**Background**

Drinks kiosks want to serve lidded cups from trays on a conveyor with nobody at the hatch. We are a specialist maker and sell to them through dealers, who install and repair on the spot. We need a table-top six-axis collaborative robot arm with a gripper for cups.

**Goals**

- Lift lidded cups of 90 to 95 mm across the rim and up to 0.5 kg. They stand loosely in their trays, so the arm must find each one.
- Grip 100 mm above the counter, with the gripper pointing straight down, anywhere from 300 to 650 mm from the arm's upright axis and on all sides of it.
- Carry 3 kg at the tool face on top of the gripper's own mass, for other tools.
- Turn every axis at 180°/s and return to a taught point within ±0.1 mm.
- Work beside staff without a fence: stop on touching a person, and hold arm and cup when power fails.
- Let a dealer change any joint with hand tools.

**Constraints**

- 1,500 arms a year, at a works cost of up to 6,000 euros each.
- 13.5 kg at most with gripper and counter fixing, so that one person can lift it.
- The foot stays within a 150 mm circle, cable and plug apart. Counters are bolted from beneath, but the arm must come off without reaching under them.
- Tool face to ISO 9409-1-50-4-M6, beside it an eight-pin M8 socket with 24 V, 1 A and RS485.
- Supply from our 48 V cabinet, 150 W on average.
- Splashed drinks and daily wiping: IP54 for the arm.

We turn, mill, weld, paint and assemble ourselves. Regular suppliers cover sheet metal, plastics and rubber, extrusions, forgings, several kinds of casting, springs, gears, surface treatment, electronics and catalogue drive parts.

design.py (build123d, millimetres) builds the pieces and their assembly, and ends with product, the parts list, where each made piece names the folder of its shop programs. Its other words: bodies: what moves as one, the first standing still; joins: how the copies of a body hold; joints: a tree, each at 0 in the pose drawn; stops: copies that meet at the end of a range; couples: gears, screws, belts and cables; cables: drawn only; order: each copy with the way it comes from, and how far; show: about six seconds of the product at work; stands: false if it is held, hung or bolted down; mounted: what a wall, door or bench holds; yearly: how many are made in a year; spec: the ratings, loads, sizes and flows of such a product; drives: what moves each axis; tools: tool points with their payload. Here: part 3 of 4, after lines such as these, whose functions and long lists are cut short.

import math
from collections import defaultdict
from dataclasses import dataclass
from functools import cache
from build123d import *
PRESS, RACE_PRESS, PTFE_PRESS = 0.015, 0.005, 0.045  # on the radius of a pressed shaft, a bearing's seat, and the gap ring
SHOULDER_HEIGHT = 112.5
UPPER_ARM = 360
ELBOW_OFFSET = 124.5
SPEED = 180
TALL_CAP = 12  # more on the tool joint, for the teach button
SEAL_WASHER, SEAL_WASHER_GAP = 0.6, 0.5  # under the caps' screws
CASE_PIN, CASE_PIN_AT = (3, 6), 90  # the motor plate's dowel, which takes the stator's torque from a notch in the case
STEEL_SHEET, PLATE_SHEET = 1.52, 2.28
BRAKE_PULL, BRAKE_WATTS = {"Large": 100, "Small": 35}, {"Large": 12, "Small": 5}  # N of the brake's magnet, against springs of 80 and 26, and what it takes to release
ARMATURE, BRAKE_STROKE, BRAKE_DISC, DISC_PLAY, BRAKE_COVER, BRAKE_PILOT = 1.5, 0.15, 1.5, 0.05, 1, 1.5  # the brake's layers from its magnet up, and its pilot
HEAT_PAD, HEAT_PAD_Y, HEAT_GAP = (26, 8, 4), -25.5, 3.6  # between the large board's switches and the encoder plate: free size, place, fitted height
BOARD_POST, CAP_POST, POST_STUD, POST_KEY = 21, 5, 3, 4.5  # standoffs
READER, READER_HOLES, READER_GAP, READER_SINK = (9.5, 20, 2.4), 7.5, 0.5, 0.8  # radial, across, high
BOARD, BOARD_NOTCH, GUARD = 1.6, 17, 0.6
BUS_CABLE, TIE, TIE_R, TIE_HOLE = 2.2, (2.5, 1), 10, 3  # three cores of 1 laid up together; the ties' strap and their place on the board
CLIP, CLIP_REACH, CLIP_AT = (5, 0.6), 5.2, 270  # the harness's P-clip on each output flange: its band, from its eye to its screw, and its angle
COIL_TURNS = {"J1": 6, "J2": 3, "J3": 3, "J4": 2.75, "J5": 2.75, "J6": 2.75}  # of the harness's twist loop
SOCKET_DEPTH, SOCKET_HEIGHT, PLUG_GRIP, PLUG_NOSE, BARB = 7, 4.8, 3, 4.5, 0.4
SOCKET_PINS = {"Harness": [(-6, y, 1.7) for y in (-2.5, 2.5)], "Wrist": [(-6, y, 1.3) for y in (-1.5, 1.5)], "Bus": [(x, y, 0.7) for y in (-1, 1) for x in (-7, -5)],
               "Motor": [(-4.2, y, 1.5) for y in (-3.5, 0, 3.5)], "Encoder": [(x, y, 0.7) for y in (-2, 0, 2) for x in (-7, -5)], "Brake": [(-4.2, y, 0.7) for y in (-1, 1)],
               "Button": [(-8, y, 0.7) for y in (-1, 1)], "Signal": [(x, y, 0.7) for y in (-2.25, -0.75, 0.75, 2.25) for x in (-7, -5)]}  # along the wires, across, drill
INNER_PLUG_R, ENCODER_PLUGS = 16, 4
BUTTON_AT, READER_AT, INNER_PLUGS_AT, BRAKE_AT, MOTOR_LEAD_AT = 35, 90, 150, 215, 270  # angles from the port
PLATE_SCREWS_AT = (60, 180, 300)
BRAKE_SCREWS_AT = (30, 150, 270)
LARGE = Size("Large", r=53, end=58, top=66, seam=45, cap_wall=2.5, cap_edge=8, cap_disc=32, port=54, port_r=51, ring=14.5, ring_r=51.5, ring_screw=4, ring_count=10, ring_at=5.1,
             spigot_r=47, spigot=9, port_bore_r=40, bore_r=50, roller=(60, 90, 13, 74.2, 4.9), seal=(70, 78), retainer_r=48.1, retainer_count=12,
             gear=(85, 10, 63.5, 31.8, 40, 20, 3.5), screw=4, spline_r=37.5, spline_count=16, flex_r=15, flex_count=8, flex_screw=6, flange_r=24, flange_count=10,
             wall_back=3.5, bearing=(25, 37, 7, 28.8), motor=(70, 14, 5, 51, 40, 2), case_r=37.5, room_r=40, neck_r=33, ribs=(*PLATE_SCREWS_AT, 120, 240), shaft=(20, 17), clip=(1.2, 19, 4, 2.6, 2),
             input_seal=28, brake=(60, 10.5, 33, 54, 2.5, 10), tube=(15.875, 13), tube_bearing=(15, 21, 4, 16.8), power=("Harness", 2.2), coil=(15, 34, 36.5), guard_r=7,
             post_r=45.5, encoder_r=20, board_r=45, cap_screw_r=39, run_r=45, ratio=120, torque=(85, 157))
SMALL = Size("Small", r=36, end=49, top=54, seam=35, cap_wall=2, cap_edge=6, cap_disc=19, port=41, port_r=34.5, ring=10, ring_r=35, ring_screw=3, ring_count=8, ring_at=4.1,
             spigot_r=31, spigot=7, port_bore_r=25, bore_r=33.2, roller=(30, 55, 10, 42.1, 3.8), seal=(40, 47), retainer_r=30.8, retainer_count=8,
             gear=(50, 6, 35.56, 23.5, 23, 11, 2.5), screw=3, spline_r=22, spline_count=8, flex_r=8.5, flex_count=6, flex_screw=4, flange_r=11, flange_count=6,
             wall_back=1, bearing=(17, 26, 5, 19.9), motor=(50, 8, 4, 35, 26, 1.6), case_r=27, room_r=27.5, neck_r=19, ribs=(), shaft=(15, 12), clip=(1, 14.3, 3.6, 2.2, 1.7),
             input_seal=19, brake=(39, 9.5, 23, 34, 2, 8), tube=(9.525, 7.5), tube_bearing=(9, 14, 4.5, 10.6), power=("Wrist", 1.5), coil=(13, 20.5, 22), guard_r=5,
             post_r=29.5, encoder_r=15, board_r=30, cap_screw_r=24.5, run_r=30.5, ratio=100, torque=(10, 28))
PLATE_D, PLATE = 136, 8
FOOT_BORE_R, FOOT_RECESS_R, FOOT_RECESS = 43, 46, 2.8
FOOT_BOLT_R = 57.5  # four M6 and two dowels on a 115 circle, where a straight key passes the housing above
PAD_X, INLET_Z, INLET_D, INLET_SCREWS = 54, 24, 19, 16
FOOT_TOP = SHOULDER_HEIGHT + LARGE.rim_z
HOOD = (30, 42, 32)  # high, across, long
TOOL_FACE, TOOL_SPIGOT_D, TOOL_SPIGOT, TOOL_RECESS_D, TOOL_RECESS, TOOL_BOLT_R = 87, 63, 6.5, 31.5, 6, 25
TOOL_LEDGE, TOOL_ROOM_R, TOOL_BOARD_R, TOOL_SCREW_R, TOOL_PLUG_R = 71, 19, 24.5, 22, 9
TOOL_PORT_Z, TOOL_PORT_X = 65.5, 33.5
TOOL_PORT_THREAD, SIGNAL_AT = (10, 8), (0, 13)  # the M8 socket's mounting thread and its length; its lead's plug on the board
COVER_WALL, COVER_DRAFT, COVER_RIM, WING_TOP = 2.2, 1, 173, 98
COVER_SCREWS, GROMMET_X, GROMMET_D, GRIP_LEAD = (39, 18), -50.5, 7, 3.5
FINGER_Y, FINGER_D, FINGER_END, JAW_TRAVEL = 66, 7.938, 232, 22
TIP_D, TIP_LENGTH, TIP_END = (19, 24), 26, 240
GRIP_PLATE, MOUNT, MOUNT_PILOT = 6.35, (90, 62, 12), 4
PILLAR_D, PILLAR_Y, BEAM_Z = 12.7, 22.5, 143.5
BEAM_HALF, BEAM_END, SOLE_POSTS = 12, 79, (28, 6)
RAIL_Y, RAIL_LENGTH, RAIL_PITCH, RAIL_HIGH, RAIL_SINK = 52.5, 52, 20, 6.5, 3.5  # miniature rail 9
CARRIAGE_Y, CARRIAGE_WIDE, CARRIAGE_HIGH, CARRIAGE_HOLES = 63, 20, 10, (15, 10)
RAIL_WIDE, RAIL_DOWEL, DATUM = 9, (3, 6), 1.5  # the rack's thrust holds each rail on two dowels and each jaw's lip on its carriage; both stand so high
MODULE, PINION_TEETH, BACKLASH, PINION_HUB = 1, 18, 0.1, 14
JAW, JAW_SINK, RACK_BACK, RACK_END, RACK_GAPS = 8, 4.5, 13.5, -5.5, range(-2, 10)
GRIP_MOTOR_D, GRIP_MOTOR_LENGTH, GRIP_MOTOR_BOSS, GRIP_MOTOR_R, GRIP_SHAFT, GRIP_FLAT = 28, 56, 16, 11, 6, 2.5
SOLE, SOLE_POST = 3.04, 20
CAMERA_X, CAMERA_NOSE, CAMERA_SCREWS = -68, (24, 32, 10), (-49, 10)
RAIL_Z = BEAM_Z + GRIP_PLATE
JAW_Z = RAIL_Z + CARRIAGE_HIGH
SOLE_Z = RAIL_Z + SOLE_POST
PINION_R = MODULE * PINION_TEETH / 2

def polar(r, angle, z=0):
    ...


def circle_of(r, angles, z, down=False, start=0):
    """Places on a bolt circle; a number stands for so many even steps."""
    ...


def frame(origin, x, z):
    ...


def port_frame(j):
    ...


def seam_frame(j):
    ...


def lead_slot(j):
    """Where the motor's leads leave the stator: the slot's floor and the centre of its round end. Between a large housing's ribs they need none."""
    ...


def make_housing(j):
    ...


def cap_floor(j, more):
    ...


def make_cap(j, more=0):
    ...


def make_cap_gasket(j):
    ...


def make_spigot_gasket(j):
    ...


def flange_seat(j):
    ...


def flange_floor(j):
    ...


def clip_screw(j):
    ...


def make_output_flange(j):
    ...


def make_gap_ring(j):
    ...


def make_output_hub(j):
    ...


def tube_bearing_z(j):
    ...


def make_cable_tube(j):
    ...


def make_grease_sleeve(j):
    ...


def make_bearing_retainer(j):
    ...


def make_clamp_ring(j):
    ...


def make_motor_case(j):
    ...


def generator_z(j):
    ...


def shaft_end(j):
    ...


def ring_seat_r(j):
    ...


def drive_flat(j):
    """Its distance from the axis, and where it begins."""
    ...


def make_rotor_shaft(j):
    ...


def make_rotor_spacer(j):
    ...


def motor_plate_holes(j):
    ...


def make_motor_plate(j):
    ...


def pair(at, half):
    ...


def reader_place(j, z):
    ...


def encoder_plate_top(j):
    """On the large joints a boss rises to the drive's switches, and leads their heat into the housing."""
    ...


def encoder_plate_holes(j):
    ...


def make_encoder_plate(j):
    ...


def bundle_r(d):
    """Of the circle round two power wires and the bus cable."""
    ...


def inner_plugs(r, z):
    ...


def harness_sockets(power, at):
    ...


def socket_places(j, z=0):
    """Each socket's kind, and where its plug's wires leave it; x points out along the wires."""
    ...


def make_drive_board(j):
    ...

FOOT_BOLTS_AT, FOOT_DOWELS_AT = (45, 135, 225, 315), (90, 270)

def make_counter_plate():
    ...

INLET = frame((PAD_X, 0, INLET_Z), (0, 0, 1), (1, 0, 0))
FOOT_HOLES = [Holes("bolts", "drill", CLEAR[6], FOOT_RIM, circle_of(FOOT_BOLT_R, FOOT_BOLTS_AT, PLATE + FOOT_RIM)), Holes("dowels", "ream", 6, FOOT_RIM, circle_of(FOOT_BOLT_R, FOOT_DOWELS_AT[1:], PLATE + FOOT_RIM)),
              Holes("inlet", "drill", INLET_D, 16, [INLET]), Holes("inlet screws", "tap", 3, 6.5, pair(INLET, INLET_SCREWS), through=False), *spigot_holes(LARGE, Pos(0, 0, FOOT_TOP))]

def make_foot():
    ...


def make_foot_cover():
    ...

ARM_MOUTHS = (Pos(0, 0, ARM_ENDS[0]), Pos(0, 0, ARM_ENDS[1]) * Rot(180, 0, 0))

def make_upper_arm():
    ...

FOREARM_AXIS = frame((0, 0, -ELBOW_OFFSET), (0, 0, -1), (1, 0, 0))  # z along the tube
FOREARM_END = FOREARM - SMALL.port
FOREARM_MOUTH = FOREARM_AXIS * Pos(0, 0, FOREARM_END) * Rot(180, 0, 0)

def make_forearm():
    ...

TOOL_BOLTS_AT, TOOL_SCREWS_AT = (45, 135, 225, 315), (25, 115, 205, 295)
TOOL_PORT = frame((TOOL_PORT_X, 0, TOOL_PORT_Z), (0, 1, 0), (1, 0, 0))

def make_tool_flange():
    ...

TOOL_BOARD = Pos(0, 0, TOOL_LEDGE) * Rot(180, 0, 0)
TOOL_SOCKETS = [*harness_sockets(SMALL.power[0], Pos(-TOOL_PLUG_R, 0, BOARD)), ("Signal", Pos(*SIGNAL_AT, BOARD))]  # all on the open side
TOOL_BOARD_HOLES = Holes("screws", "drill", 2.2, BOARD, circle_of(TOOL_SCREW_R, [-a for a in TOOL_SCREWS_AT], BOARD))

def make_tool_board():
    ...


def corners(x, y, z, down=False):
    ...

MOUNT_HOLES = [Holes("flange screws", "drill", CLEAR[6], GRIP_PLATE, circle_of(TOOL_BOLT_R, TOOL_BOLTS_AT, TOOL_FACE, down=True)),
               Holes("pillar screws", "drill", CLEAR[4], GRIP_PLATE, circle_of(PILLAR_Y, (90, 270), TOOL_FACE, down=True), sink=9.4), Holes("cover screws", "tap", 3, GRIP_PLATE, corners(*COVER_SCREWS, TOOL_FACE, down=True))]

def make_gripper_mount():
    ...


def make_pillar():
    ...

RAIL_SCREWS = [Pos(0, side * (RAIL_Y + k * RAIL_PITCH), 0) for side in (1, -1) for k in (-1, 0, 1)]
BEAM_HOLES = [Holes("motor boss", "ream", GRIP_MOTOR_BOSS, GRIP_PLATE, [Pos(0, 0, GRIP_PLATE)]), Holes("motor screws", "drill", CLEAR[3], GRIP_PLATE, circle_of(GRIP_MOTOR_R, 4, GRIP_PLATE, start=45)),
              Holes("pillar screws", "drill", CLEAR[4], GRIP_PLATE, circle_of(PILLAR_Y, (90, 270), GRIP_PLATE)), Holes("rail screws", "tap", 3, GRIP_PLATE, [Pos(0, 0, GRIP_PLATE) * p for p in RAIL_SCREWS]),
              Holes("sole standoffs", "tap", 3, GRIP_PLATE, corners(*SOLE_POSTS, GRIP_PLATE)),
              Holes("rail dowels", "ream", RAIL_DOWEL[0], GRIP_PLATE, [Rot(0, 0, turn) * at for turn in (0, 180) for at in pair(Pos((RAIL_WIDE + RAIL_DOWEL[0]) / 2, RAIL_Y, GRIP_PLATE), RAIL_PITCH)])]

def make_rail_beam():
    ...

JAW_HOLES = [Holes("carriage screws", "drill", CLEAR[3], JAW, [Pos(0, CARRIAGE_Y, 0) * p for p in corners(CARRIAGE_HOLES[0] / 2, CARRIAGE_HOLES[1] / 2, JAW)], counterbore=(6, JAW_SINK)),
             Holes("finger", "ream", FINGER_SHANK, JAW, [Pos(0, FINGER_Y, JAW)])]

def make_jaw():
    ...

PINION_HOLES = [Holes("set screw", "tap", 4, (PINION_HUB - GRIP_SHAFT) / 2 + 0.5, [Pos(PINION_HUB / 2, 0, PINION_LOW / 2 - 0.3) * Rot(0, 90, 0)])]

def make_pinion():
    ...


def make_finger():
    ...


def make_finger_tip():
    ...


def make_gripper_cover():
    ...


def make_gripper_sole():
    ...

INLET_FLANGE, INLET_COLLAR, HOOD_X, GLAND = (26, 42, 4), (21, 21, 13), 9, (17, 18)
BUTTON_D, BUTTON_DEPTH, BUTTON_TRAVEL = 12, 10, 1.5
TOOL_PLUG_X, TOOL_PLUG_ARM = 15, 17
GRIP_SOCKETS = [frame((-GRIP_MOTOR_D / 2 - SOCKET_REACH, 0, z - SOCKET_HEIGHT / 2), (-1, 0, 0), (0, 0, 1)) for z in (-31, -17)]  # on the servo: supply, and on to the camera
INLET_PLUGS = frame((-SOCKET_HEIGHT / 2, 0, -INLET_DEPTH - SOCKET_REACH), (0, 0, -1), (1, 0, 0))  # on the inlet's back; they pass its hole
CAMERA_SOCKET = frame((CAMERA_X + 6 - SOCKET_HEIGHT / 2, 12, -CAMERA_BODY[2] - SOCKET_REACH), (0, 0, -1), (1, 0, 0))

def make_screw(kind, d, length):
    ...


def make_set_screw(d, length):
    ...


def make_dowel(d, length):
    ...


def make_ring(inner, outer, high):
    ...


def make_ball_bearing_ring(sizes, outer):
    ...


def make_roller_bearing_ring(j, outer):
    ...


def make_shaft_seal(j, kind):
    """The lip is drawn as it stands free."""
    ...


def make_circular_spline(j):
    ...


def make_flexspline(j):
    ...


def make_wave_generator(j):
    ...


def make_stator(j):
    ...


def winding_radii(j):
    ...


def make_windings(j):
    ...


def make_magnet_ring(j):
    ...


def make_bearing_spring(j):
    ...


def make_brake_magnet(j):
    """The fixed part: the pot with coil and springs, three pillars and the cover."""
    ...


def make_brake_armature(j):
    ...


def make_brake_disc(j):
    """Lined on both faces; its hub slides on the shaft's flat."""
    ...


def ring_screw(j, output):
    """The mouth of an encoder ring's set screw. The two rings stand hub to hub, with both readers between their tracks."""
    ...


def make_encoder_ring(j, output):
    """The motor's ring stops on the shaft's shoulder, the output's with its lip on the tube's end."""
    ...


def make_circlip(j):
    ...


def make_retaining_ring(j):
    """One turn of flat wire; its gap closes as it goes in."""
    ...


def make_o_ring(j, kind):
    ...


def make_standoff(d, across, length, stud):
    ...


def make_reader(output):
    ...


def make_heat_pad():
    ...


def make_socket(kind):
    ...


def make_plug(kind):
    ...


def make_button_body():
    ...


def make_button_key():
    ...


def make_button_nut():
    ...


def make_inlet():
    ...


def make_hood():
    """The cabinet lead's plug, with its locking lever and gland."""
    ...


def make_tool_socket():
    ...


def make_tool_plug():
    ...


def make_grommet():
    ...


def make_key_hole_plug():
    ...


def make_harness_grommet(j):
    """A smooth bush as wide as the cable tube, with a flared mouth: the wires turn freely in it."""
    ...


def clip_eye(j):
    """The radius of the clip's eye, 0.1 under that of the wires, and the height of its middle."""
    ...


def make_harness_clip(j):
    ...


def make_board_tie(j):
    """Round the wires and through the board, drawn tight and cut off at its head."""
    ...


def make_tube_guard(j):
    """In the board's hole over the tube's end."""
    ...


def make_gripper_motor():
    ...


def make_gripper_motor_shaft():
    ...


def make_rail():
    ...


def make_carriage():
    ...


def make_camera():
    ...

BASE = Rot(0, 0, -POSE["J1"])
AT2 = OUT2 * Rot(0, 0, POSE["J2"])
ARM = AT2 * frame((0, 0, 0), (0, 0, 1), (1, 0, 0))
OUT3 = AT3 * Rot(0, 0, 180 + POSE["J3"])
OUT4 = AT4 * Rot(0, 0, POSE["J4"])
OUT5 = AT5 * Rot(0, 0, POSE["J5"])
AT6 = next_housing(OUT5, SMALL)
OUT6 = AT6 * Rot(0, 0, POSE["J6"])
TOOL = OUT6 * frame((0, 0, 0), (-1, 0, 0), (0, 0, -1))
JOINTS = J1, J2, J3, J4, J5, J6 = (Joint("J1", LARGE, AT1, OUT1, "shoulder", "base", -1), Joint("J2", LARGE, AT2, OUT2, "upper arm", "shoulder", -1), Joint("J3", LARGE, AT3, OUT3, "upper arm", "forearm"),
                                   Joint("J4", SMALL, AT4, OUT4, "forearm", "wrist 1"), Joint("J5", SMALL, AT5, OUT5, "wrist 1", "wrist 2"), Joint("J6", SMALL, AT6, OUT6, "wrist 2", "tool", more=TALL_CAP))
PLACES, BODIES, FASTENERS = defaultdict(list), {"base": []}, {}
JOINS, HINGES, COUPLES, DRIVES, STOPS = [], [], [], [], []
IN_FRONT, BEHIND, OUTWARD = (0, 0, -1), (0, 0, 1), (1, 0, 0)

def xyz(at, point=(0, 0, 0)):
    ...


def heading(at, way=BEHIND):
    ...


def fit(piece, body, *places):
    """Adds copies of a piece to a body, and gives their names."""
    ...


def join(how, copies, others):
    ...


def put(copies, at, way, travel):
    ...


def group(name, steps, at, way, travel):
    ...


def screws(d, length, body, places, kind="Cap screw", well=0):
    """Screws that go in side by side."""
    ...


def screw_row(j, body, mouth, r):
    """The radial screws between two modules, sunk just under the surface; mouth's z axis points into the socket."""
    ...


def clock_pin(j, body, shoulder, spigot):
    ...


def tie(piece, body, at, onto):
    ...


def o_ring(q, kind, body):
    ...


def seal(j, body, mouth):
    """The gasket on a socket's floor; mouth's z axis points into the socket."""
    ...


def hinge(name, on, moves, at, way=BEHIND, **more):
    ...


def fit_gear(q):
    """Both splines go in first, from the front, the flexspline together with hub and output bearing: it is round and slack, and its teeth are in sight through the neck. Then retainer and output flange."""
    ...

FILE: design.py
def fit_motor(q, flexspline):
    """The motor is built aside in its case, with the wave generator on its shaft, and goes in last: from the rear, over the cable tube, its rotor turned slowly as the generator enters the cup.
    The front bearing lies between the case's shoulder and a retaining ring, which takes the spring's preload and the gear's driving thrust."""
    j, at, rotor, size = q.size, q.at, f"{q.name} rotor", q.size.name
    case, plate, shaft = fit(f"{size} motor case", q.body, at), fit(f"{size} motor plate", q.body, at), fit(f"{size} rotor shaft", rotor, at)
    stator, magnets = join("glue", fit(f"{size} stator", q.body, at), case), join("glue", fit(f"{size} rotor magnets", rotor, at), shaft)
    places, tube = [at * Pos(0, 0, z) for z in (j.bearing_z, j.rear_bearing_z)], at * Pos(0, 0, tube_bearing_z(j))
    inner, outer = join("press", fit(f"{size} rotor bearing inner ring", rotor, *places), shaft), fit(f"{size} rotor bearing outer ring", q.body, *places)
    tube_bearing = join("press", fit(f"{size} tube bearing outer ring", rotor, tube), shaft) + fit(f"{size} tube bearing inner ring", q.other, tube)
    tube_seal = join("press", fit(f"{size} tube seal", rotor, at * Pos(0, 0, shaft_end(j)) * Rot(180, 0, 0)), shaft)
    generator, (plate_screws, *_, pin) = join("press", fit(f"{size} wave generator", rotor, at), shaft), motor_plate_holes(j)
    dowel = join("press", fit("Dowel {}x{}".format(*CASE_PIN), q.body, at * pin.places[0] * Pos(0, 0, -CASE_PIN[1])), plate)
    hinge(rotor, q.body, rotor, at)
    COUPLES.append({"follows": rotor, "drive": q.name, "ratio": -j.ratio * q.way, "between": generator + flexspline, "unit": True})
    DRIVES.append({"joint": q.name, "by": stator + magnets, "rated": j.torque[0], "peak": j.torque[1], "speed": SPEED, "brake": True})
    motor = [{"put": case}, put(stator + fit(f"{size} windings", q.body, at), at, BEHIND, 35), put([inner[0], outer[0]], at, IN_FRONT, 20),
             put(fit(f"{size} retaining ring", q.body, at * Pos(0, 0, j.snap_z)), at, IN_FRONT, 10),
             *group(rotor, [{"put": shaft}, put(magnets, at, BEHIND, 50), put(tube_bearing, at, BEHIND, 12), put(tube_seal, at, BEHIND, 8), put([inner[1], outer[1]], at, BEHIND, 35)], at, BEHIND, 60),
             put(join("glue", fit(f"{size} rotor spacer", rotor, at), shaft), at, IN_FRONT, 25),
             put(join("press", fit(f"{size} input seal", q.body, at * Pos(0, 0, j.snap_z) * Rot(180, 0, 0)), case), at, IN_FRONT, 25), o_ring(q, "motor O-ring", q.body),
             put(generator, at, IN_FRONT, 25), put(fit(f"{size} circlip", rotor, at * Pos(0, 0, generator_z(j) - j.clip[0])), at, IN_FRONT, 10)]
    return [*group(f"{q.name} motor", motor, at, BEHIND, 90), put(fit(f"{size} bearing spring", q.body, at * Pos(0, 0, j.rear_bearing_z + j.bearing[2])), at, BEHIND, 35),
            *group(f"{q.name} motor plate", [{"put": plate}, put(dowel, at, BEHIND, 10)], at, BEHIND, 40), screws(2.5, 10, q.body, [at * p for p in plate_screws.places])]


def fit_brake(q):
    """The spring-applied brake, drawn released. It holds 120 N m at a large joint and 20 at a small one: well over their load, and under the gear's peak."""
    j, at, brake, size = q.size, q.at, f"{q.name} brake", q.size.name
    magnet, armature, disc = fit(f"{size} brake magnet", q.body, at), fit(f"{size} brake armature", brake, at), fit(f"{size} brake disc", f"{q.name} rotor", at)
    HINGES.append({"name": brake, "type": "slide", "on": q.body, "moves": brake, "at": xyz(at, (0, 0, j.armature_z)), "axis": heading(at), "range": [0, BRAKE_STROKE]})
    STOPS.extend([{"joint": brake, "at": 0, "between": armature + magnet}, {"joint": brake, "at": BRAKE_STROKE, "between": armature + disc}])
    DRIVES.append({"joint": brake, "by": magnet + armature, "rated": BRAKE_PULL[size], "peak": BRAKE_PULL[size], "speed": 10})
    return [put(magnet + armature + disc, at, BEHIND, 30), screws(*j.brake[4:], q.body, [at * p for p in circle_of(j.brake[3] / 2, BRAKE_SCREWS_AT, j.armature_z)])]


def fit_encoders(q):
    """Each ring is held by a set screw, so that the joint comes apart again; the one on the thin cable tube has a nylon tip."""
    j, at, rotor, size = q.size, q.at, f"{q.name} rotor", q.size.name
    plate, screw_holes = fit(f"{size} encoder plate", q.body, at), encoder_plate_holes(j)[0].places
    motor_screw, output_screw = at * ring_screw(j, False) * Pos(0, 0, drive_flat(j)[0] - ring_seat_r(j)), at * ring_screw(j, True) * Pos(0, 0, -RACE_PRESS)
    steps = [put(fit(f"{size} motor encoder ring", rotor, at), at, BEHIND, 20), put(fit("Set screw M2x3", rotor, motor_screw), motor_screw, BEHIND, j.r),
             put(plate, at, BEHIND, 30), screws(2.5, 5, q.body, [at * p for p in screw_holes]),
             put(fit("Motor encoder reader", q.body, at * reader_place(j, j.deck_z)), at, BEHIND, 15), put(fit("Output encoder reader", q.body, at * reader_place(j, j.deck_z + READER[2])), at, BEHIND, 15),
             screws(2, 6, q.body, pair(at * reader_place(j, j.deck_z + 2 * READER[2] - READER_SINK), READER_HOLES)),
             put(fit(f"{size} output encoder ring", q.other, at), at, BEHIND, 20), put(fit("Soft set screw", q.other, output_screw), output_screw, BEHIND, j.r)]
    if j is LARGE:
        steps.append(put(join("glue", fit("Heat pad", q.body, at * Pos(0, HEAT_PAD_Y, encoder_plate_top(j))), plate), at, BEHIND, 10))
    return steps


def plug_in(kind, body, at, socket):
    return {"put": join("snap", fit(f"{kind} plug", body, at), socket), "path": [[v * (PLUG_NOSE + 0.5) for v in heading(at, OUTWARD)], [v * 15 for v in heading(at)]]}


def fit_sockets(board, body, sockets, spare=None):
    """Sockets soldered to a board, and the steps that plug their leads in."""
    soldered, plugged = [], []
    for kind, at in sockets:
        socket = join("solder", fit(f"{kind} socket", body, at), board)
        soldered.append(put(socket, at, BEHIND, 10))
        if kind != spare:
            plugged.append(plug_in(kind, body, at, socket))
    return [{"put": board}, *soldered], plugged


def fit_module(q):
    """One whole joint, built aside with its length of the harness, which is coiled and clipped on the open output; and the steps that close it once the arm is joined."""
    j, at, size, top = q.size, q.at, q.size.name, q.size.board_z + BOARD
    housing, board = fit(f"{size} housing", q.body, at), fit(f"{size} drive board", q.body, at * Pos(0, 0, j.board_z))
    flexspline, gear = fit_gear(q)
    inside = [*gear, *fit_motor(q, flexspline), *fit_brake(q), *fit_encoders(q), put(fit("Board standoff", q.body, *[at * p for p in motor_plate_holes(j)[1].places]), at, BEHIND, 25)]
    soldered, plugged = fit_sockets(board, q.body, [(kind, at * p) for kind, p in socket_places(j, top)], spare=None if q.more else "Button")
    soldered.append(put(join("press", fit(f"{size} tube guard", q.body, at * Pos(0, 0, j.board_z)), board), at, BEHIND, 10))
    posts = fit("Tall cap standoff" if q.more else "Cap standoff", q.body, *[at * p for p in circle_of(j.cap_screw_r, PLATE_SCREWS_AT, top)])
    cap = fit("Teach cap" if q.more else f"{size} cap", q.body, at)
    gasket = put(join("glue", fit(f"{size} cap gasket", q.body, at * seam_frame(j)), cap), at, IN_FRONT, 15)
    seats = [at * p for p in circle_of(j.cap_screw_r, PLATE_SCREWS_AT, cap_floor(j, q.more) + 2)]
    clip = [put(fit(f"{size} harness clip", q.other, q.out * clip_screw(j)), at, IN_FRONT, 15), screws(2.5, 5, q.other, [q.out * clip_screw(j) * Pos(0, 0, 2 * CLIP[1])], "Button screw")]
    module = {"group": q.name, "steps": [{"put": housing}, clock_pin(j, q.body, at * port_frame(j), housing), *inside, *group(f"{q.name} board", soldered, at, BEHIND, 25), put(posts, at, BEHIND, 15), *clip]}
    return module, [*plugged, tie(f"{size} board tie", q.body, at * inner_plugs(TIE_R, top + bundle_r(j.power[1])) * frame((0, 0, 0), (0, 1, 0), (1, 0, 0)), board),
                    *group(f"{q.name} cap", [{"put": cap}, gasket, *(fit_button(q) if q.more else [])], at, BEHIND, 45),
                    put(fit("Sealing washer", q.body, *seats), at, BEHIND, 10), screws(2.5, 6, q.body, [seat * Pos(0, 0, SEAL_WASHER_GAP) for seat in seats], "Button screw")]


def fit_button(q):
    at = q.at * Pos(0, 0, q.size.top + q.more)
    body, key = fit("Teach button body", q.body, at), fit("Teach button key", "teach button", at)
    HINGES.append({"name": "teach button", "type": "slide", "on": q.body, "moves": "teach button", "at": xyz(at), "axis": heading(at, IN_FRONT), "range": [0, BUTTON_TRAVEL]})
    return [put(body + key, at, BEHIND, 20), put(fit("Teach button nut", q.body, at * Pos(0, 0, -q.size.cap_wall)), at, IN_FRONT, 20)]


def fit_base():
    plate, foot = fit("Counter plate", "base", BASE), fit("Foot", "base", BASE)
    dowels = join("press", fit("Dowel 6x12", "base", *[BASE * p for p in circle_of(FOOT_BOLT_R, FOOT_DOWELS_AT, PLATE - 7)]), plate)
    cover = join("glue", fit("Foot cover", "base", BASE * Pos(0, 0, PLATE + FOOT_RECESS - PLATE_SHEET)), foot)
    return [{"put": plate}, put(dowels, BASE, BEHIND, 15), *group("foot", [{"put": foot}, put(cover, BASE, IN_FRONT, 10), clock_pin(LARGE, "base", BASE * Pos(0, 0, FOOT_TOP), foot)], BASE, BEHIND, 15),
            screws(6, 14, "base", [BASE * p for p in FOOT_HOLES[0].places])]


def fit_inlet():
    """J1's lead hangs out of the inlet's hole as J1 is set on the foot. It is plugged into the inlet outside, and its loop goes back in ahead of it."""
    inlet = fit("Cabinet inlet", "base", BASE * INLET)
    plugs = [put(join("snap", fit(f"{kind} plug", "base", at), inlet), at, OUTWARD, 10) for kind, at in harness_sockets(LARGE.power[0], BASE * INLET * INLET_PLUGS)]
    return [*group("inlet", [{"put": inlet}, *plugs], BASE, OUTWARD, 35), screws(3, 8, "base", pair(BASE * INLET * Pos(0, 0, INLET_FLANGE[2]), INLET_SCREWS)),
            put(join("press", fit("Cabinet plug", "base", BASE * INLET), inlet), BASE, OUTWARD, 20)]  # its lever locks it

def fit_tool_flange():
    """The board goes in first. The socket's lead and plug pass its thread, and all three plugs are latched from the open side, with the flange held beside the wrist on J6's service loop."""
    flange, socket = fit("Tool flange", "tool", TOOL), fit("Tool socket", "tool", TOOL * TOOL_PORT)
    soldered, plugged = fit_sockets(fit("Tool board", "tool", TOOL * TOOL_BOARD), "tool", [(kind, TOOL * TOOL_BOARD * p) for kind, p in TOOL_SOCKETS])
    return flange, socket, {"group": "tool flange", "steps": [{"put": flange}, clock_pin(SMALL, "tool", OUT6 * Pos(0, 0, SMALL.rim_z), flange), *group("tool board", soldered, TOOL, IN_FRONT, 25),
                                                              screws(2, 6, "tool", [TOOL * TOOL_BOARD * p for p in TOOL_BOARD_HOLES.places], well=12), put(socket, TOOL, OUTWARD, 20), *plugged[::-1]]}


def fit_jaws():
    """The beam with its motor, and two racks on the one pinion."""
    beam, hub = TOOL * Pos(0, 0, BEAM_Z), TOOL * Pos(0, 0, JAW_Z)
    motor = fit("Gripper motor", "tool", beam) + fit("Gripper motor shaft", "pinion", beam)
    pinion, sole = fit("Pinion", "pinion", hub), fit("Gripper sole", "tool", TOOL * Pos(0, 0, SOLE_Z))
    plate, dowels = fit("Rail beam", "tool", beam), fit("Dowel {}x{}".format(*RAIL_DOWEL), "tool", *[beam * p * Pos(0, 0, DATUM - RAIL_DOWEL[1]) for p in BEAM_HOLES[5].places])
    steps = [{"put": plate}, put(join("press", dowels, plate), TOOL, BEHIND, 10), put(motor, TOOL, IN_FRONT, 30), screws(3, 10, "tool", [beam * p for p in BEAM_HOLES[1].places]),
             *[put(join("snap", fit("Bus plug", "tool", beam * at), motor[:1]), beam * at, OUTWARD, 10) for at in GRIP_SOCKETS], put(pinion, TOOL, BEHIND, 20),
             put(fit("Set screw", "pinion", hub * PINION_HOLES[0].places[0] * Pos(0, 0, GRIP_FLAT + 4 - PINION_HUB / 2)), TOOL, OUTWARD, 10)]
    hinge("gripper", "tool", "pinion", hub, IN_FRONT, range=[0, math.degrees(JAW_TRAVEL / PINION_R)])
    DRIVES.append({"joint": "gripper", "by": motor, "rated": 0.6, "peak": 1.2, "speed": 360, "brake": True})
    tips = []
    for body, turn in (("left jaw", 0), ("right jaw", 180)):
        side = TOOL * Rot(0, 0, turn)
        jaw, finger = fit("Jaw", body, side * Pos(0, 0, JAW_Z)), fit("Finger", body, side * Pos(0, FINGER_Y, JAW_Z + JAW))
        tips += join("snap", fit("Finger tip", body, side * Pos(0, FINGER_Y, TIP_END - TIP_LENGTH)), finger)
        HINGES.append({"name": body, "type": "slide", "on": "tool", "moves": body, "at": xyz(side, (0, FINGER_Y, JAW_Z)), "axis": heading(side, (0, -1, 0)), "range": [0, JAW_TRAVEL]})
        COUPLES.append({"follows": body, "drive": "gripper", "ratio": math.radians(PINION_R), "between": jaw + pinion})
        STOPS.extend({"joint": body, "at": end, "between": finger + sole} for end in (0, JAW_TRAVEL))
        steps += [put(fit("Rail", "tool", side * Pos(0, RAIL_Y, RAIL_Z)), TOOL, BEHIND, 10), screws(3, 8, "tool", [side * Pos(0, 0, RAIL_Z + RAIL_HIGH - RAIL_SINK) * p for p in RAIL_SCREWS[:3]]),
                  put(fit("Carriage", body, side * Pos(0, CARRIAGE_Y, RAIL_Z)), side, (0, 1, 0), 35),
                  *group(body, [{"put": jaw}, put(join("press", finger, jaw), TOOL, BEHIND, 10)], TOOL, BEHIND, 15), screws(3, 6, body, [side * Pos(0, 0, JAW_Z - JAW_SINK) * p for p in JAW_HOLES[0].places])]
    return sole, tips, [*steps, put(fit("Sole standoff", "tool", *[beam * p for p in BEAM_HOLES[4].places]), TOOL, BEHIND, 10)]


def fit_gripper(flange, socket):
    sole, tips, jaws = fit_jaws()
    mount, cover, top = fit("Gripper mount", "tool", TOOL), fit("Gripper cover", "tool", TOOL), TOOL_FACE - COVER_WALL
    frame_ = [{"put": mount}, put(fit("Pillar", "tool", *[TOOL * p for p in circle_of(PILLAR_Y, (90, 270), TOOL_FACE + GRIP_PLATE)]), TOOL, BEHIND, 10),
              screws(4, 12, "tool", [TOOL * p * Pos(0, 0, -0.2) for p in MOUNT_HOLES[1].places], "Countersunk screw"),
              *group("cover", [{"put": cover}, put(fit("Grommet", "tool", TOOL * Pos(GROMMET_X, 0, top)), TOOL, IN_FRONT, 10)], TOOL, IN_FRONT, 100),
              screws(3, 8, "tool", [TOOL * p for p in corners(*COVER_SCREWS, top, down=True)], "Button screw")]
    on_sole, under = TOOL * Pos(0, 0, SOLE_Z), TOOL * Pos(0, 0, SOLE_Z + SOLE)
    camera, inlet = fit("Camera", "tool", on_sole), on_sole * CAMERA_SOCKET
    return [put(join("press", fit("Dowel 6x12", "tool", TOOL * polar(TOOL_BOLT_R, 0, TOOL_FACE - 6)), flange), TOOL, BEHIND, 10), *group("gripper", frame_, TOOL, BEHIND, 20),
            screws(6, 14, "tool", [TOOL * p for p in circle_of(TOOL_BOLT_R, TOOL_BOLTS_AT, TOOL_FACE + GRIP_PLATE)], well=COVER_RIM - TOOL_FACE),
            *group("jaws", jaws, TOOL, BEHIND, 100), screws(4, 12, "tool", [TOOL * Pos(0, 0, BEAM_Z) * p for p in BEAM_HOLES[2].places], well=20),
            *group("sole", [{"put": sole}, put(camera, TOOL, IN_FRONT, 15), screws(3, 8, "tool", pair(under * Pos(CAMERA_SCREWS[0], 0), CAMERA_SCREWS[1]), "Button screw"),
                            put(join("snap", fit("Bus plug", "tool", inlet), camera), inlet, OUTWARD, 10)], TOOL, BEHIND, 100),
            put(join("snap", fit("Key hole plug", "tool", *[on_sole * p for p in circle_of(TOOL_BOLT_R, TOOL_BOLTS_AT, 0)]), sole), TOOL, BEHIND, 10),
            screws(3, 8, "tool", [under * p for p in corners(*SOLE_POSTS, 0)], "Button screw"), put(tips, TOOL, BEHIND, 25),
            put(join("press", fit("Tool plug", "tool", TOOL * TOOL_PORT), socket), TOOL, OUTWARD, 10)]  # its screw ring locks it


def fit_robot():
    """The modules are built and tested aside, then joined from the base out; the caps close last. Screws in metal go in with sealing thread locker, which closes the radial rows and the gear's through threads.
    Each length of the harness is finished and tested beforehand: its plugs pass grommet and cable tube one after the other."""
    base, forearm = fit_base(), fit("Forearm", "forearm", OUT3)
    modules, closing = zip(*[fit_module(q) for q in JOINTS])
    output_row = lambda q: screw_row(q.size, q.other, q.out * Pos(0, 0, q.size.rim_z), q.size.ring_r)
    arm_row = lambda end: screw_row(LARGE, "upper arm", ARM * ARM_MOUTHS[end], LARGE.port_r)
    shoulder = [modules[1], {"put": ["@J2"]}, *group("upper arm", [{"put": fit("Upper arm", "upper arm", ARM)}, *[seal(LARGE, "upper arm", ARM * mouth) for mouth in ARM_MOUTHS]], ARM, BEHIND, 15),
                *arm_row(0), modules[0], put(["@J1"], AT2, IN_FRONT, 15), *output_row(J2)]
    steps = [*base, *group("shoulder", shoulder, BASE, BEHIND, 15), *output_row(J1), *fit_inlet(), modules[2], put(["@J3"], ARM, BEHIND, 15), *arm_row(1),
             *group("forearm", [{"put": forearm}, clock_pin(LARGE, "forearm", OUT3 * Pos(0, 0, LARGE.rim_z), forearm)], OUT3, IN_FRONT, 15), *output_row(J3),
             seal(SMALL, "forearm", OUT3 * FOREARM_MOUTH), modules[3], put(["@J4"], OUT3, OUTWARD, 15), *screw_row(SMALL, "forearm", OUT3 * FOREARM_MOUTH, SMALL.port_r),
             modules[4], put(["@J5"], OUT4, IN_FRONT, 15), *output_row(J4), modules[5], put(["@J6"], OUT5, IN_FRONT, 15), *output_row(J5)]
    flange, socket, tool = fit_tool_flange()
    return [*steps, tool, put(["@tool flange"], TOOL, BEHIND, 15), *output_row(J6), *[step for cap in closing for step in cap], *fit_gripper(flange, socket)]


ORDER = fit_robot()


# ======== Leads; a station is a body, a point and the way there
def on(body, at, *stations):
    return [[body, xyz(at, point), heading(at, way)] for point, way in stations]


def lead(d, finish, through):
    return {"d": d, "finish": finish, "through": through}


def abreast(body, at, lie, *stations):
    """Stations of wires that run together along points (x, z); lie gives each wire's place across that plane and within it."""
    return [on(body, at, *[((x - n * dz, y, z + n * dx), (dx, 0, dz)) for (x, z), (dx, dz) in stations]) for y, n in lie]


def chain(*runs):
    return [sum(stations, []) for stations in zip(*runs)]


def back(run):
    return [[[body, point, [-v for v in way]] for body, point, way in stations[::-1]] for stations in run]


def in_plugs(power):
    (_, pins), (_, bus) = harness_sockets(power, Location())
    return [*[(pins.position.Y + y, 0) for _, y, _ in SOCKET_PINS[power]], (bus.position.Y, 0)]


def in_a_row(d):
    return [(-(d + BUS_CABLE) / 2, 0), ((d - BUS_CABLE) / 2, 0), (d, 0)]


def twisted(lie, angle):
    return [tuple((Rot(0, 0, angle) * Pos(y, n)).position)[:2] for y, n in lie]


def in_a_bundle(d):
    bus = bundle_r(d) - BUS_CABLE / 2
    y = bus - math.sqrt((d + BUS_CABLE) ** 2 - d ** 2) / 2
    return twisted([(y, -d / 2), (y, d / 2), (bus, 0)], -30)


def plug_z(j):
    return j.board_z + BOARD + SOCKET_HEIGHT / 2


def round_about(body, at, lie, *points, twist=0):
    """Stations of wires that wind through points (radius, angle, z). The first and the last point only give the way in and out."""
    spots, runs = [polar(*p).position for p in points], []
    for k, (before, here, after) in enumerate(zip(spots, spots[1:], spots[2:]), 1):
        way = (here - before).normalized() + (after - here).normalized()
        runs.append(abreast(body, at * frame(here, way, Vector(0, 0, 1).cross(way)), twisted(lie, twist * k / (len(spots) - 1)), ((0, 0), (1, 0))))
    return chain(*runs)


def coil_z(j):
    return flange_floor(j) - 2 * clip_eye(j)[1] - 0.7


def down_the_tube(q, *tail, twist=0):
    """From the inner plugs under the board's tie and through the hollow shaft; then side by side in a flat spiral behind the output, through its clip, and along the tail's points (radius, angle from the clip, z)."""
    j, at, bundle = q.size, q.at * inner_plugs(0, 0), in_a_bundle(q.size.power[1])
    z, (inner, outer, clip), steps = j.board_z + BOARD + bundle_r(j.power[1]), j.coil, round(8 * COIL_TURNS[q.name]) - 2
    start, eye, drop = -45 * (steps + 2), flange_floor(j) - clip_eye(j)[1], flange_seat(j) - coil_z(j)
    spiral = [(inner + (outer - inner) * k / steps, start + 45 * k, coil_z(j)) for k in range(steps + 1)]
    way_in = [(0, 0, flange_seat(j) + 4), (0.3 * inner, start - 70, coil_z(j) + 0.4 * drop), (0.75 * inner, start - 30, coil_z(j))]
    way_out = [((outer + clip) / 2, -45, (coil_z(j) + eye) / 2), (clip, 0, eye), (clip, 45, (coil_z(j) + eye) / 2)]
    out, bend = q.out * Rot(0, 0, CLIP_AT), j.guard_r + 1
    lay = (at.inverse() * out * Rot(0, 0, start + 30)).orientation.Z
    return chain(abreast(q.body, at, in_plugs(j.power[0]), ((-INNER_PLUG_R, plug_z(j)), (1, 0))), abreast(q.body, at, bundle, ((-TIE_R, z), (1, 0)), ((-bend, z), (1, 0)), ((0, z - bend), (0, -1))),
                 *[abreast(q.body if k < 2 else q.other, at * Rot(0, 0, lay * k / 3), bundle, ((0, z + (flange_seat(j) + 4 - z) * k / 3), (0, -1))) for k in (1, 2, 3)],
                 round_about(q.other, out, in_a_row(j.power[1]), *way_in, *spiral, way_out[0]), round_about(q.other, out, bundle, *way_out),
                 round_about(q.other, out, bundle, way_out[1], *tail, twist=twist))


def past_the_plates(q, d):
    """From the outer plugs past board and plates."""
    j, z = q.size, plug_z(q.size)
    return chain(abreast(q.body, q.at, in_plugs(j.power[0]), ((j.plug_r, z), (1, 0))), abreast(q.body, q.at, in_a_row(d), ((j.run_r, z - 9), (0, -1)), ((j.run_r, j.shelf_z), (0, -1))))


def out_of_the_port(q, d):
    """On through the window toward a link."""
    j = q.size
    return chain(past_the_plates(q, d), abreast(q.body, q.at, in_a_row(d), ((j.run_r + 15, j.wall_back + 3.5), (1, -0.5))))


def into_the_port(q, onto):
    """From one joint's board to that of the joint whose port sits on its output."""
    j = q.size
    clip, run = j.coil[2], j.rim_z - j.port + j.run_r
    tail = [(clip - 0.5, 30, coil_z(j) - 3), (0.7 * clip, 45, run + 3), (0.5 * clip, 72, run), (j.shelf_z, 90, run)]
    return chain(down_the_tube(q, *tail, twist=-90), back(past_the_plates(onto, j.power[1])))


def harness():
    """The tails of J1 and J6 lie in service loops, long enough to be plugged in outside the foot and beside the wrist."""
    thick, thin, mid = LARGE.power[1], SMALL.power[1], SOCKET_HEIGHT / 2
    low, lap = INLET_Z - SHOULDER_HEIGHT, coil_z(SMALL) - 5.2
    foot = chain(down_the_tube(J1, (36.5, 35, -74.5), *[(35, a, low + 10) for a in (80, 125, 170)], (33, 215, low + 6), (24, 255, low + 2), (5, 280, low), (15, 90, low), twist=-90),
                 abreast("base", BASE * INLET * INLET_PLUGS, in_plugs(LARGE.power[0]), ((0, mid), (-1, 0))))
    tool = chain(down_the_tube(J6, (22.5, 40, lap + 2.5), *[(21.5, a, lap) for a in (80, 120, 160, 200)], (18, 235, lap), (9, 260, lap - 2), (0, 0, lap - 4.5), twist=-90),
                 abreast("tool", TOOL * TOOL_BOARD, in_plugs(SMALL.power[0]), ((-TOOL_PLUG_R, BOARD + mid), (-1, 0))))
    arm = chain(*[abreast("upper arm", ARM * Rot(0, 0, 90 - 45 * k), in_a_row(thick), ((0, UPPER_ARM / 2 + 48 * k), (0, 1))) for k in range(-2, 3)])
    elbow = chain(down_the_tube(J3, (36, 30, -75.5), (27, 60, -99.5), (50, 90, -ELBOW_OFFSET)),
                  *[abreast("forearm", OUT3 * FOREARM_AXIS * Rot(0, 0, -30 * k), in_a_row(thick), ((0, FOREARM_END - 25 - 60 * k), (0, 1))) for k in (3, 2, 1, 0)])
    legs = [(thick, back(foot)), (thick, back(into_the_port(J2, J1))), (thick, out_of_the_port(J2, thick), arm, back(out_of_the_port(J3, thick))), (thick, elbow, back(out_of_the_port(J4, thick))),
            (thin, into_the_port(J4, J5)), (thin, into_the_port(J5, J6)), (thin, tool)]
    return [lead(*wire) for d, *runs in legs for wire in zip((d, d, BUS_CABLE), ("red plastic", "black plastic", "blue plastic"), chain(*runs))]


def joint_leads(q):
    """Three phases, two encoder leads and the brake's lead."""
    j, z, coil = q.size, plug_z(q.size), lead_slot(q.size)[0] + 1.5
    at, ends = q.at * Rot(0, 0, MOTOR_LEAD_AT), [(y, 0) for _, y, _ in SOCKET_PINS["Motor"]]
    phases = chain(abreast(q.body, at, [(y, 0) for y in (-2, 0, 2)], ((winding_radii(j)[1], coil), (1, 0)), ((j.run_r, coil + 7), (0, 1))),
                   abreast(q.body, at, ends, ((j.run_r, z - 7), (0, 1)), ((j.plug_r, z), (-1, 0))))
    leads = [lead(1.8, f"{colour} plastic", through) for colour, through in zip(("yellow", "green", "white"), phases)]
    for k, y in enumerate((-ENCODER_PLUGS, ENCODER_PLUGS)):
        edge, low = reader_place(j, 0).position.length + READER[0] / 2, j.deck_z + (k + 0.5) * READER[2]
        leads.append(lead(1.2, "grey plastic", on(q.body, q.at * Rot(0, 0, READER_AT), ((edge, y, low), OUTWARD), ((j.plug_r, y, low), OUTWARD),
                                                  ((j.plug_r + (z - low) / 2, y, (z + low) / 2), BEHIND), ((j.plug_r, y, z), (-1, 0, 0)))))
    r, low = j.rim_run_r, j.plate_z + 3
    return leads + [lead(1.2, "orange plastic", on(q.body, q.at * Rot(0, 0, BRAKE_AT), ((j.brake[0] / 2, 0, low), OUTWARD), ((r - 6, 0, low), OUTWARD), ((r, 0, low + 6), BEHIND),
                                                   ((r, 0, z - 4), BEHIND), ((r - 4, 0, z), (-1, 0, 0))))]


def tool_leads():
    """The button's and the gripper's leads each lie in a loop, long enough to be plugged in before cap, jaws or sole go on."""
    z, foot, r, mid = plug_z(SMALL), SMALL.top + TALL_CAP - BUTTON_DEPTH - 3, TOOL_PORT_X + TOOL_PLUG_X, SOCKET_HEIGHT / 2
    east, west, north, south = OUTWARD, (-1, 0, 0), (0, 1, 0), (0, -1, 0)
    button = on("wrist 2", AT6 * Rot(0, 0, BUTTON_AT), ((BUTTON_D / 2 - 1.5, 0, foot), east), ((16, 8, foot + 2), north), ((0, 18, foot + 3), west), ((-18, 0, foot + 3), south),
                ((-4, -16, foot + 1), east), ((6, -8, z + 2), north), ((12, 0, z), east), ((INNER_PLUG_R, 0, z), east))
    over = TOOL_LEDGE - TOOL_PORT_Z  # the socket's height over the ledge
    port = on("tool", TOOL * TOOL_BOARD, ((TOOL_PORT_X - TOOL_PORT_THREAD[1], 0, over), west), ((13, 6.5, over + 1.5), (-0.5, 1, 0)), ((*SIGNAL_AT, BOARD + mid), west))
    round_ = [on("tool", TOOL * at, ((0, 0, 0), north))[0] for at in (Pos(r, TOOL_PLUG_ARM, TOOL_PORT_Z), polar(r, 90, TOOL_PORT_Z), polar(-GROMMET_X, 150, TOOL_PORT_Z + 1.5))]
    supply, onward, camera = [xyz(Pos(0, 0, high) * at, (0, 0, mid)) for high, at in ((BEAM_Z, GRIP_SOCKETS[0]), (BEAM_Z, GRIP_SOCKETS[1]), (SOLE_Z, CAMERA_SOCKET))]
    x, low, high = GROMMET_X, supply[2], onward[2]
    inside = on("tool", TOOL, ((x, 0, TOOL_FACE - 4), BEHIND), ((x, 0, TOOL_FACE + 4), BEHIND), ((x, 12, low - 9), north), ((x + 11, 23, low - 8), east), ((x + 22, 12, low - 7), south),
                ((x + 22, -11, low - 6), south), ((x + 11, -22, low - 4), west), ((x, -11, low - 2), north), ((x + 11, 0, low), east), (supply, east))
    loop = on("tool", TOOL, (onward, west), ((-37, 0, high), west), ((-47, -10, high - 1), south), ((-37, -20, high - 3), east), ((-27, -10, high - 5), north), ((-27, 2, high - 6), north),
              ((-37, camera[1], camera[2] - 10), west), ((camera[0] + 10, camera[1], camera[2] - 10), west), (camera, BEHIND))
    cabinet = on("base", BASE, ((PAD_X + HOOD_X + HOOD[2] + GLAND[1], 0, INLET_Z), east), ((PAD_X + 115, 0, 4.5), east))
    return [lead(1, "grey plastic", button), lead(3, "grey plastic", port), lead(GRIP_LEAD, "black rubber", round_ + inside), lead(3, "black rubber", loop), lead(9, "#d8d4cc plastic", cabinet)]


def copies(piece, shape):
    return [at * shape for at in PLACES[piece]]


if __name__ == "__main__":
    assembly = Compound(children=[
        *copies("Counter plate", make_counter_plate()),  # Counter plate
        *copies("Foot", make_foot()),  # Foot
        *copies("Foot cover", make_foot_cover()),  # Foot cover
        *copies("Upper arm", make_upper_arm()),  # Upper arm
        *copies("Forearm", make_forearm()),  # Forearm
        *copies("Tool flange", make_tool_flange()),  # Tool flange
        *copies("Tool board", make_tool_board()),  # Tool board
        *copies("Gripper mount", make_gripper_mount()),  # Gripper mount
        *copies("Pillar", make_pillar()),  # Pillar
        *copies("Rail beam", make_rail_beam()),  # Rail beam
        *copies("Jaw", make_jaw()),  # Jaw
        *copies("Pinion", make_pinion()),  # Pinion
        *copies("Finger", make_finger()),  # Finger
        *copies("Finger tip", make_finger_tip()),  # Finger tip
        *copies("Gripper cover", make_gripper_cover()),  # Gripper cover
        *copies("Gripper sole", make_gripper_sole()),  # Gripper sole
        *copies("Large housing", make_housing(LARGE)),  # Large housing
        *copies("Large cap", make_cap(LARGE)),  # Large cap
        *copies("Large cap gasket", make_cap_gasket(LARGE)),  # Large cap gasket
        *copies("Large spigot gasket", make_spigot_gasket(LARGE)),  # Large spigot gasket
        *copies("Large output flange", make_output_flange(LARGE)),  # Large output flange
        *copies("Large gap ring", make_gap_ring(LARGE)),  # Large gap ring
        *copies("Large output hub", make_output_hub(LARGE)),  # Large output hub
        *copies("Large cable tube", make_cable_tube(LARGE)),  # Large cable tube
        *copies("Large bearing retainer", make_bearing_retainer(LARGE)),  # Large bearing retainer
        *copies("Large clamp ring", make_clamp_ring(LARGE)),  # Large clamp ring
        *copies("Large rotor shaft", make_rotor_shaft(LARGE)),  # Large rotor shaft
        *copies("Large rotor spacer", make_rotor_spacer(LARGE)),  # Large rotor spacer
        *copies("Large grease sleeve", make_grease_sleeve(LARGE)),  # Large grease sleeve
        *copies("Large motor case", make_motor_case(LARGE)),  # Large motor case
        *copies("Large motor plate", make_motor_plate(LARGE)),  # Large motor plate
        *copies("Large brake magnet", make_brake_magnet(LARGE)),  # Large brake magnet
        *copies("Large brake armature", make_brake_armature(LARGE)),  # Large brake armature
        *copies("Large brake disc", make_brake_disc(LARGE)),  # Large brake disc
        *copies("Large encoder plate", make_encoder_plate(LARGE)),  # Large encoder plate
        *copies("Large drive board", make_drive_board(LARGE)),  # Large drive board
        *copies("Large stator", make_stator(LARGE)),  # Large stator
        *copies("Large windings", make_windings(LARGE)),  # Large windings
        *copies("Large circular spline", make_circular_spline(LARGE)),  # Large circular spline
        *copies("Large flexspline", make_flexspline(LARGE)),  # Large flexspline
        *copies("Large wave generator", make_wave_generator(LARGE)),  # Large wave generator
        *copies("Large circlip", make_circlip(LARGE)),  # Large circlip
        *copies("Large harness grommet", make_harness_grommet(LARGE)),  # Large harness grommet
        *copies("Large tube guard", make_tube_guard(LARGE)),  # Large tube guard
        *copies("Large harness clip", make_harness_clip(LARGE)),  # Large harness clip
        *copies("Large board tie", make_board_tie(LARGE)),  # Large board tie
        *copies("Large shaft seal", make_shaft_seal(LARGE, "shaft seal")),  # Large shaft seal
        *copies("Large input seal", make_shaft_seal(LARGE, "input seal")),  # Large input seal
        *copies("Large tube seal", make_shaft_seal(LARGE, "tube seal")),  # Large tube seal
        *copies("Large retainer O-ring", make_o_ring(LARGE, "retainer O-ring")),  # Large retainer O-ring
        *copies("Large hub O-ring", make_o_ring(LARGE, "hub O-ring")),  # Large hub O-ring
        *copies("Large motor O-ring", make_o_ring(LARGE, "motor O-ring")),  # Large motor O-ring
        *copies("Large retaining ring", make_retaining_ring(LARGE)),  # Large retaining ring
        *copies("Large rotor magnets", make_magnet_ring(LARGE)),  # Large rotor magnets
        *copies("Large rotor bearing inner ring", make_ball_bearing_ring(LARGE.bearing, outer=False)),  # Large rotor bearing inner ring
        *copies("Large rotor bearing outer ring", make_ball_bearing_ring(LARGE.bearing, outer=True)),  # Large rotor bearing outer ring
        *copies("Large tube bearing inner ring", make_ball_bearing_ring(LARGE.tube_bearing, outer=False)),  # Large tube bearing inner ring
        *copies("Large tube bearing outer ring", make_ball_bearing_ring(LARGE.tube_bearing, outer=True)),  # Large tube bearing outer ring
        *copies("Large roller bearing inner ring", make_roller_bearing_ring(LARGE, outer=False)),  # Large roller bearing inner ring
        *copies("Large roller bearing outer ring", make_roller_bearing_ring(LARGE, outer=True)),  # Large roller bearing outer ring
        *copies("Large bearing spring", make_bearing_spring(LARGE)),  # Large bearing spring
        *copies("Large motor encoder ring", make_encoder_ring(LARGE, output=False)),  # Large motor encoder ring
        *copies("Large output encoder ring", make_encoder_ring(LARGE, output=True)),  # Large output encoder ring
        *copies("Small housing", make_housing(SMALL)),  # Small housing
        *copies("Small cap", make_cap(SMALL)),  # Small cap
        *copies("Small cap gasket", make_cap_gasket(SMALL)),  # Small cap gasket
        *copies("Small spigot gasket", make_spigot_gasket(SMALL)),  # Small spigot gasket
        *copies("Small output flange", make_output_flange(SMALL)),  # Small output flange
        *copies("Small gap ring", make_gap_ring(SMALL)),  # Small gap ring
        *copies("Small output hub", make_output_hub(SMALL)),  # Small output hub
        *copies("Small cable tube", make_cable_tube(SMALL)),  # Small cable tube
        *copies("Small bearing retainer", make_bearing_retainer(SMALL)),  # Small bearing retainer
        *copies("Small clamp ring", make_clamp_ring(SMALL)),  # Small clamp ring
        *copies("Small rotor shaft", make_rotor_shaft(SMALL)),  # Small rotor shaft
        *copies("Small rotor spacer", make_rotor_spacer(SMALL)),  # Small rotor spacer
        *copies("Small grease sleeve", make_grease_sleeve(SMALL)),  # Small grease sleeve
        *copies("Small motor case", make_motor_case(SMALL)),  # Small motor case
        *copies("Small motor plate", make_motor_plate(SMALL)),  # Small motor plate
        *copies("Small brake magnet", make_brake_magnet(SMALL)),  # Small brake magnet
        *copies("Small brake armature", make_brake_armature(SMALL)),  # Small brake armature
        *copies("Small brake disc", make_brake_disc(SMALL)),  # Small brake disc
        *copies("Small encoder plate", make_encoder_plate(SMALL)),  # Small encoder plate
        *copies("Small drive board", make_drive_board(SMALL)),  # Small drive board
        *copies("Small stator", make_stator(SMALL)),  # Small stator
        *copies("Small windings", make_windings(SMALL)),  # Small windings
        *copies("Small circular spline", make_circular_spline(SMALL)),  # Small circular spline
        *copies("Small flexspline", make_flexspline(SMALL)),  # Small flexspline
        *copies("Small wave generator", make_wave_generator(SMALL)),  # Small wave generator
        *copies("Small circlip", make_circlip(SMALL)),  # Small circlip
        *copies("Small harness grommet", make_harness_grommet(SMALL)),  # Small harness grommet
        *copies("Small tube guard", make_tube_guard(SMALL)),  # Small tube guard
        *copies("Small harness clip", make_harness_clip(SMALL)),  # Small harness clip
        *copies("Small board tie", make_board_tie(SMALL)),  # Small board tie
        *copies("Small shaft seal", make_shaft_seal(SMALL, "shaft seal")),  # Small shaft seal
        *copies("Small input seal", make_shaft_seal(SMALL, "input seal")),  # Small input seal
        *copies("Small tube seal", make_shaft_seal(SMALL, "tube seal")),  # Small tube seal
        *copies("Small retainer O-ring", make_o_ring(SMALL, "retainer O-ring")),  # Small retainer O-ring
        *copies("Small hub O-ring", make_o_ring(SMALL, "hub O-ring")),  # Small hub O-ring
        *copies("Small motor O-ring", make_o_ring(SMALL, "motor O-ring")),  # Small motor O-ring
        *copies("Small retaining ring", make_retaining_ring(SMALL)),  # Small retaining ring
        *copies("Small rotor magnets", make_magnet_ring(SMALL)),  # Small rotor magnets
        *copies("Small rotor bearing inner ring", make_ball_bearing_ring(SMALL.bearing, outer=False)),  # Small rotor bearing inner ring
        *copies("Small rotor bearing outer ring", make_ball_bearing_ring(SMALL.bearing, outer=True)),  # Small rotor bearing outer ring
        *copies("Small tube bearing inner ring", make_ball_bearing_ring(SMALL.tube_bearing, outer=False)),  # Small tube bearing inner ring
        *copies("Small tube bearing outer ring", make_ball_bearing_ring(SMALL.tube_bearing, outer=True)),  # Small tube bearing outer ring
        *copies("Small roller bearing inner ring", make_roller_bearing_ring(SMALL, outer=False)),  # Small roller bearing inner ring
        *copies("Small roller bearing outer ring", make_roller_bearing_ring(SMALL, outer=True)),  # Small roller bearing outer ring
        *copies("Small bearing spring", make_bearing_spring(SMALL)),  # Small bearing spring
        *copies("Small motor encoder ring", make_encoder_ring(SMALL, output=False)),  # Small motor encoder ring
        *copies("Small output encoder ring", make_encoder_ring(SMALL, output=True)),  # Small output encoder ring
        *copies("Teach cap", make_cap(SMALL, TALL_CAP)),  # Teach cap
        *copies("Teach button body", make_button_body()),  # Teach button body
        *copies("Teach button key", make_button_key()),  # Teach button key
        *copies("Teach button nut", make_button_nut()),  # Teach button nut
        *copies("Motor encoder reader", make_reader(output=False)),  # Motor encoder reader
        *copies("Output encoder reader", make_reader(output=True)),  # Output encoder reader
        *copies("Heat pad", make_heat_pad()),  # Heat pad
        *copies("Board standoff", make_standoff(2.5, POST_KEY, BOARD_POST, POST_STUD)),  # Board standoff
        *copies("Cap standoff", make_standoff(2.5, 5, CAP_POST, 6)),  # Cap standoff
        *copies("Tall cap standoff", make_standoff(2.5, 5, CAP_POST + TALL_CAP, 6)),  # Tall cap standoff
        *copies("Sole standoff", make_standoff(3, 5.5, SOLE_POST, 6)),  # Sole standoff
        *copies("Harness socket", make_socket("Harness")),  # Harness socket
        *copies("Harness plug", make_plug("Harness")),  # Harness plug
        *copies("Wrist socket", make_socket("Wrist")),  # Wrist socket
        *copies("Wrist plug", make_plug("Wrist")),  # Wrist plug
        *copies("Bus socket", make_socket("Bus")),  # Bus socket
        *copies("Bus plug", make_plug("Bus")),  # Bus plug
        *copies("Encoder socket", make_socket("Encoder")),  # Encoder socket
        *copies("Encoder plug", make_plug("Encoder")),  # Encoder plug
        *copies("Brake socket", make_socket("Brake")),  # Brake socket
        *copies("Brake plug", make_plug("Brake")),  # Brake plug
        *copies("Button socket", make_socket("Button")),  # Button socket
        *copies("Button plug", make_plug("Button")),  # Button plug
        *copies("Motor socket", make_socket("Motor")),  # Motor socket
        *copies("Motor plug", make_plug("Motor")),  # Motor plug
        *copies("Signal socket", make_socket("Signal")),  # Signal socket
        *copies("Signal plug", make_plug("Signal")),  # Signal plug
        *copies("Cabinet inlet", make_inlet()),  # Cabinet inlet
        *copies("Cabinet plug", make_hood()),  # Cabinet plug
        *copies("Tool socket", make_tool_socket()),  # Tool socket

        *copies("Tool plug", make_tool_plug()),  # Tool plug
        *copies("Grommet", make_grommet()),  # Grommet
        *copies("Key hole plug", make_key_hole_plug()),  # Key hole plug
        *copies("Gripper motor", make_gripper_motor()),  # Gripper motor
        *copies("Gripper motor shaft", make_gripper_motor_shaft()),  # Gripper motor shaft
        *copies("Rail", make_rail()),  # Rail
        *copies("Carriage", make_carriage()),  # Carriage
        *copies("Camera", make_camera()),  # Camera
        *copies("Set screw", make_set_screw(4, 4)),  # Set screw
        *copies("Set screw M2x3", make_set_screw(2, 3)),  # Set screw M2x3
        *copies("Soft set screw", make_set_screw(2, 3)),  # Soft set screw
        *copies("Sealing washer", make_ring(1.3, 2.5, SEAL_WASHER)),  # Sealing washer
        *copies("Dowel 3x6", make_dowel(3, 6)),  # Dowel 3x6
        *copies("Dowel 3x8", make_dowel(3, 8)),  # Dowel 3x8
        *copies("Dowel 3x10", make_dowel(3, 10)),  # Dowel 3x10
        *copies("Dowel 4x10", make_dowel(4, 10)),  # Dowel 4x10
        *copies("Dowel 6x12", make_dowel(6, 12)),  # Dowel 6x12
        *copies("Button screw M2.5x5", make_screw("Button screw", 2.5, 5)),  # Button screw M2.5x5
        *copies("Button screw M2.5x6", make_screw("Button screw", 2.5, 6)),  # Button screw M2.5x6
        *copies("Button screw M3x8", make_screw("Button screw", 3, 8)),  # Button screw M3x8
        *copies("Cap screw M2x6", make_screw("Cap screw", 2, 6)),  # Cap screw M2x6
        *copies("Cap screw M2x8", make_screw("Cap screw", 2, 8)),  # Cap screw M2x8
        *copies("Cap screw M2.5x5", make_screw("Cap screw", 2.5, 5)),  # Cap screw M2.5x5
        *copies("Cap screw M2.5x8", make_screw("Cap screw", 2.5, 8)),  # Cap screw M2.5x8
        *copies("Cap screw M2.5x10", make_screw("Cap screw", 2.5, 10)),  # Cap screw M2.5x10
        *copies("Cap screw M3x6", make_screw("Cap screw", 3, 6)),  # Cap screw M3x6
        *copies("Cap screw M3x8", make_screw("Cap screw", 3, 8)),  # Cap screw M3x8
        *copies("Cap screw M3x10", make_screw("Cap screw", 3, 10)),  # Cap screw M3x10
        *copies("Cap screw M3x12", make_screw("Cap screw", 3, 12)),  # Cap screw M3x12
        *copies("Cap screw M3x16", make_screw("Cap screw", 3, 16)),  # Cap screw M3x16
        *copies("Cap screw M4x12", make_screw("Cap screw", 4, 12)),  # Cap screw M4x12
        *copies("Cap screw M4x16", make_screw("Cap screw", 4, 16)),  # Cap screw M4x16
        *copies("Cap screw M6x14", make_screw("Cap screw", 6, 14)),  # Cap screw M6x14
        *copies("Cap screw M6x16", make_screw("Cap screw", 6, 16)),  # Cap screw M6x16
        *copies("Countersunk screw M3x8", make_screw("Countersunk screw", 3, 8)),  # Countersunk screw M3x8
        *copies("Countersunk screw M4x10", make_screw("Countersunk screw", 4, 10)),  # Countersunk screw M4x10
        *copies("Countersunk screw M4x12", make_screw("Countersunk screw", 4, 12)),  # Countersunk screw M4x12
    ])

BURGUNDY, GREY = "#6b1530 paint", "#98a1ab paint"
CAST, BAR, SHEET = "aluminium A356", "aluminium 6061-T6", "aluminium 5052-H32"
MADE = {"Counter plate": (BAR, "aluminium"), "Foot": (BAR, "aluminium"), "Foot cover": (SHEET, "aluminium"), "Upper arm": (CAST, GREY), "Forearm": (CAST, GREY), "Tool flange": (BAR, "aluminium"), "Tool board": ("FR4", "green plastic"),
        "Teach cap": ("ABS", "#cfd4da plastic"), "Gripper mount": (BAR, "aluminium"), "Pillar": (BAR, "aluminium"),
        "Rail beam": (BAR, "aluminium"), "Jaw": ("aluminium 7075-T6", "aluminium"), "Pinion": ("stainless steel 303", "stainless steel"), "Finger": ("stainless steel 420", "stainless steel"),
        "Finger tip": ("silicone", "#ece8e2 plastic"), "Gripper cover": ("ABS", "#e4e8ec plastic"), "Gripper sole": (SHEET, "aluminium")}
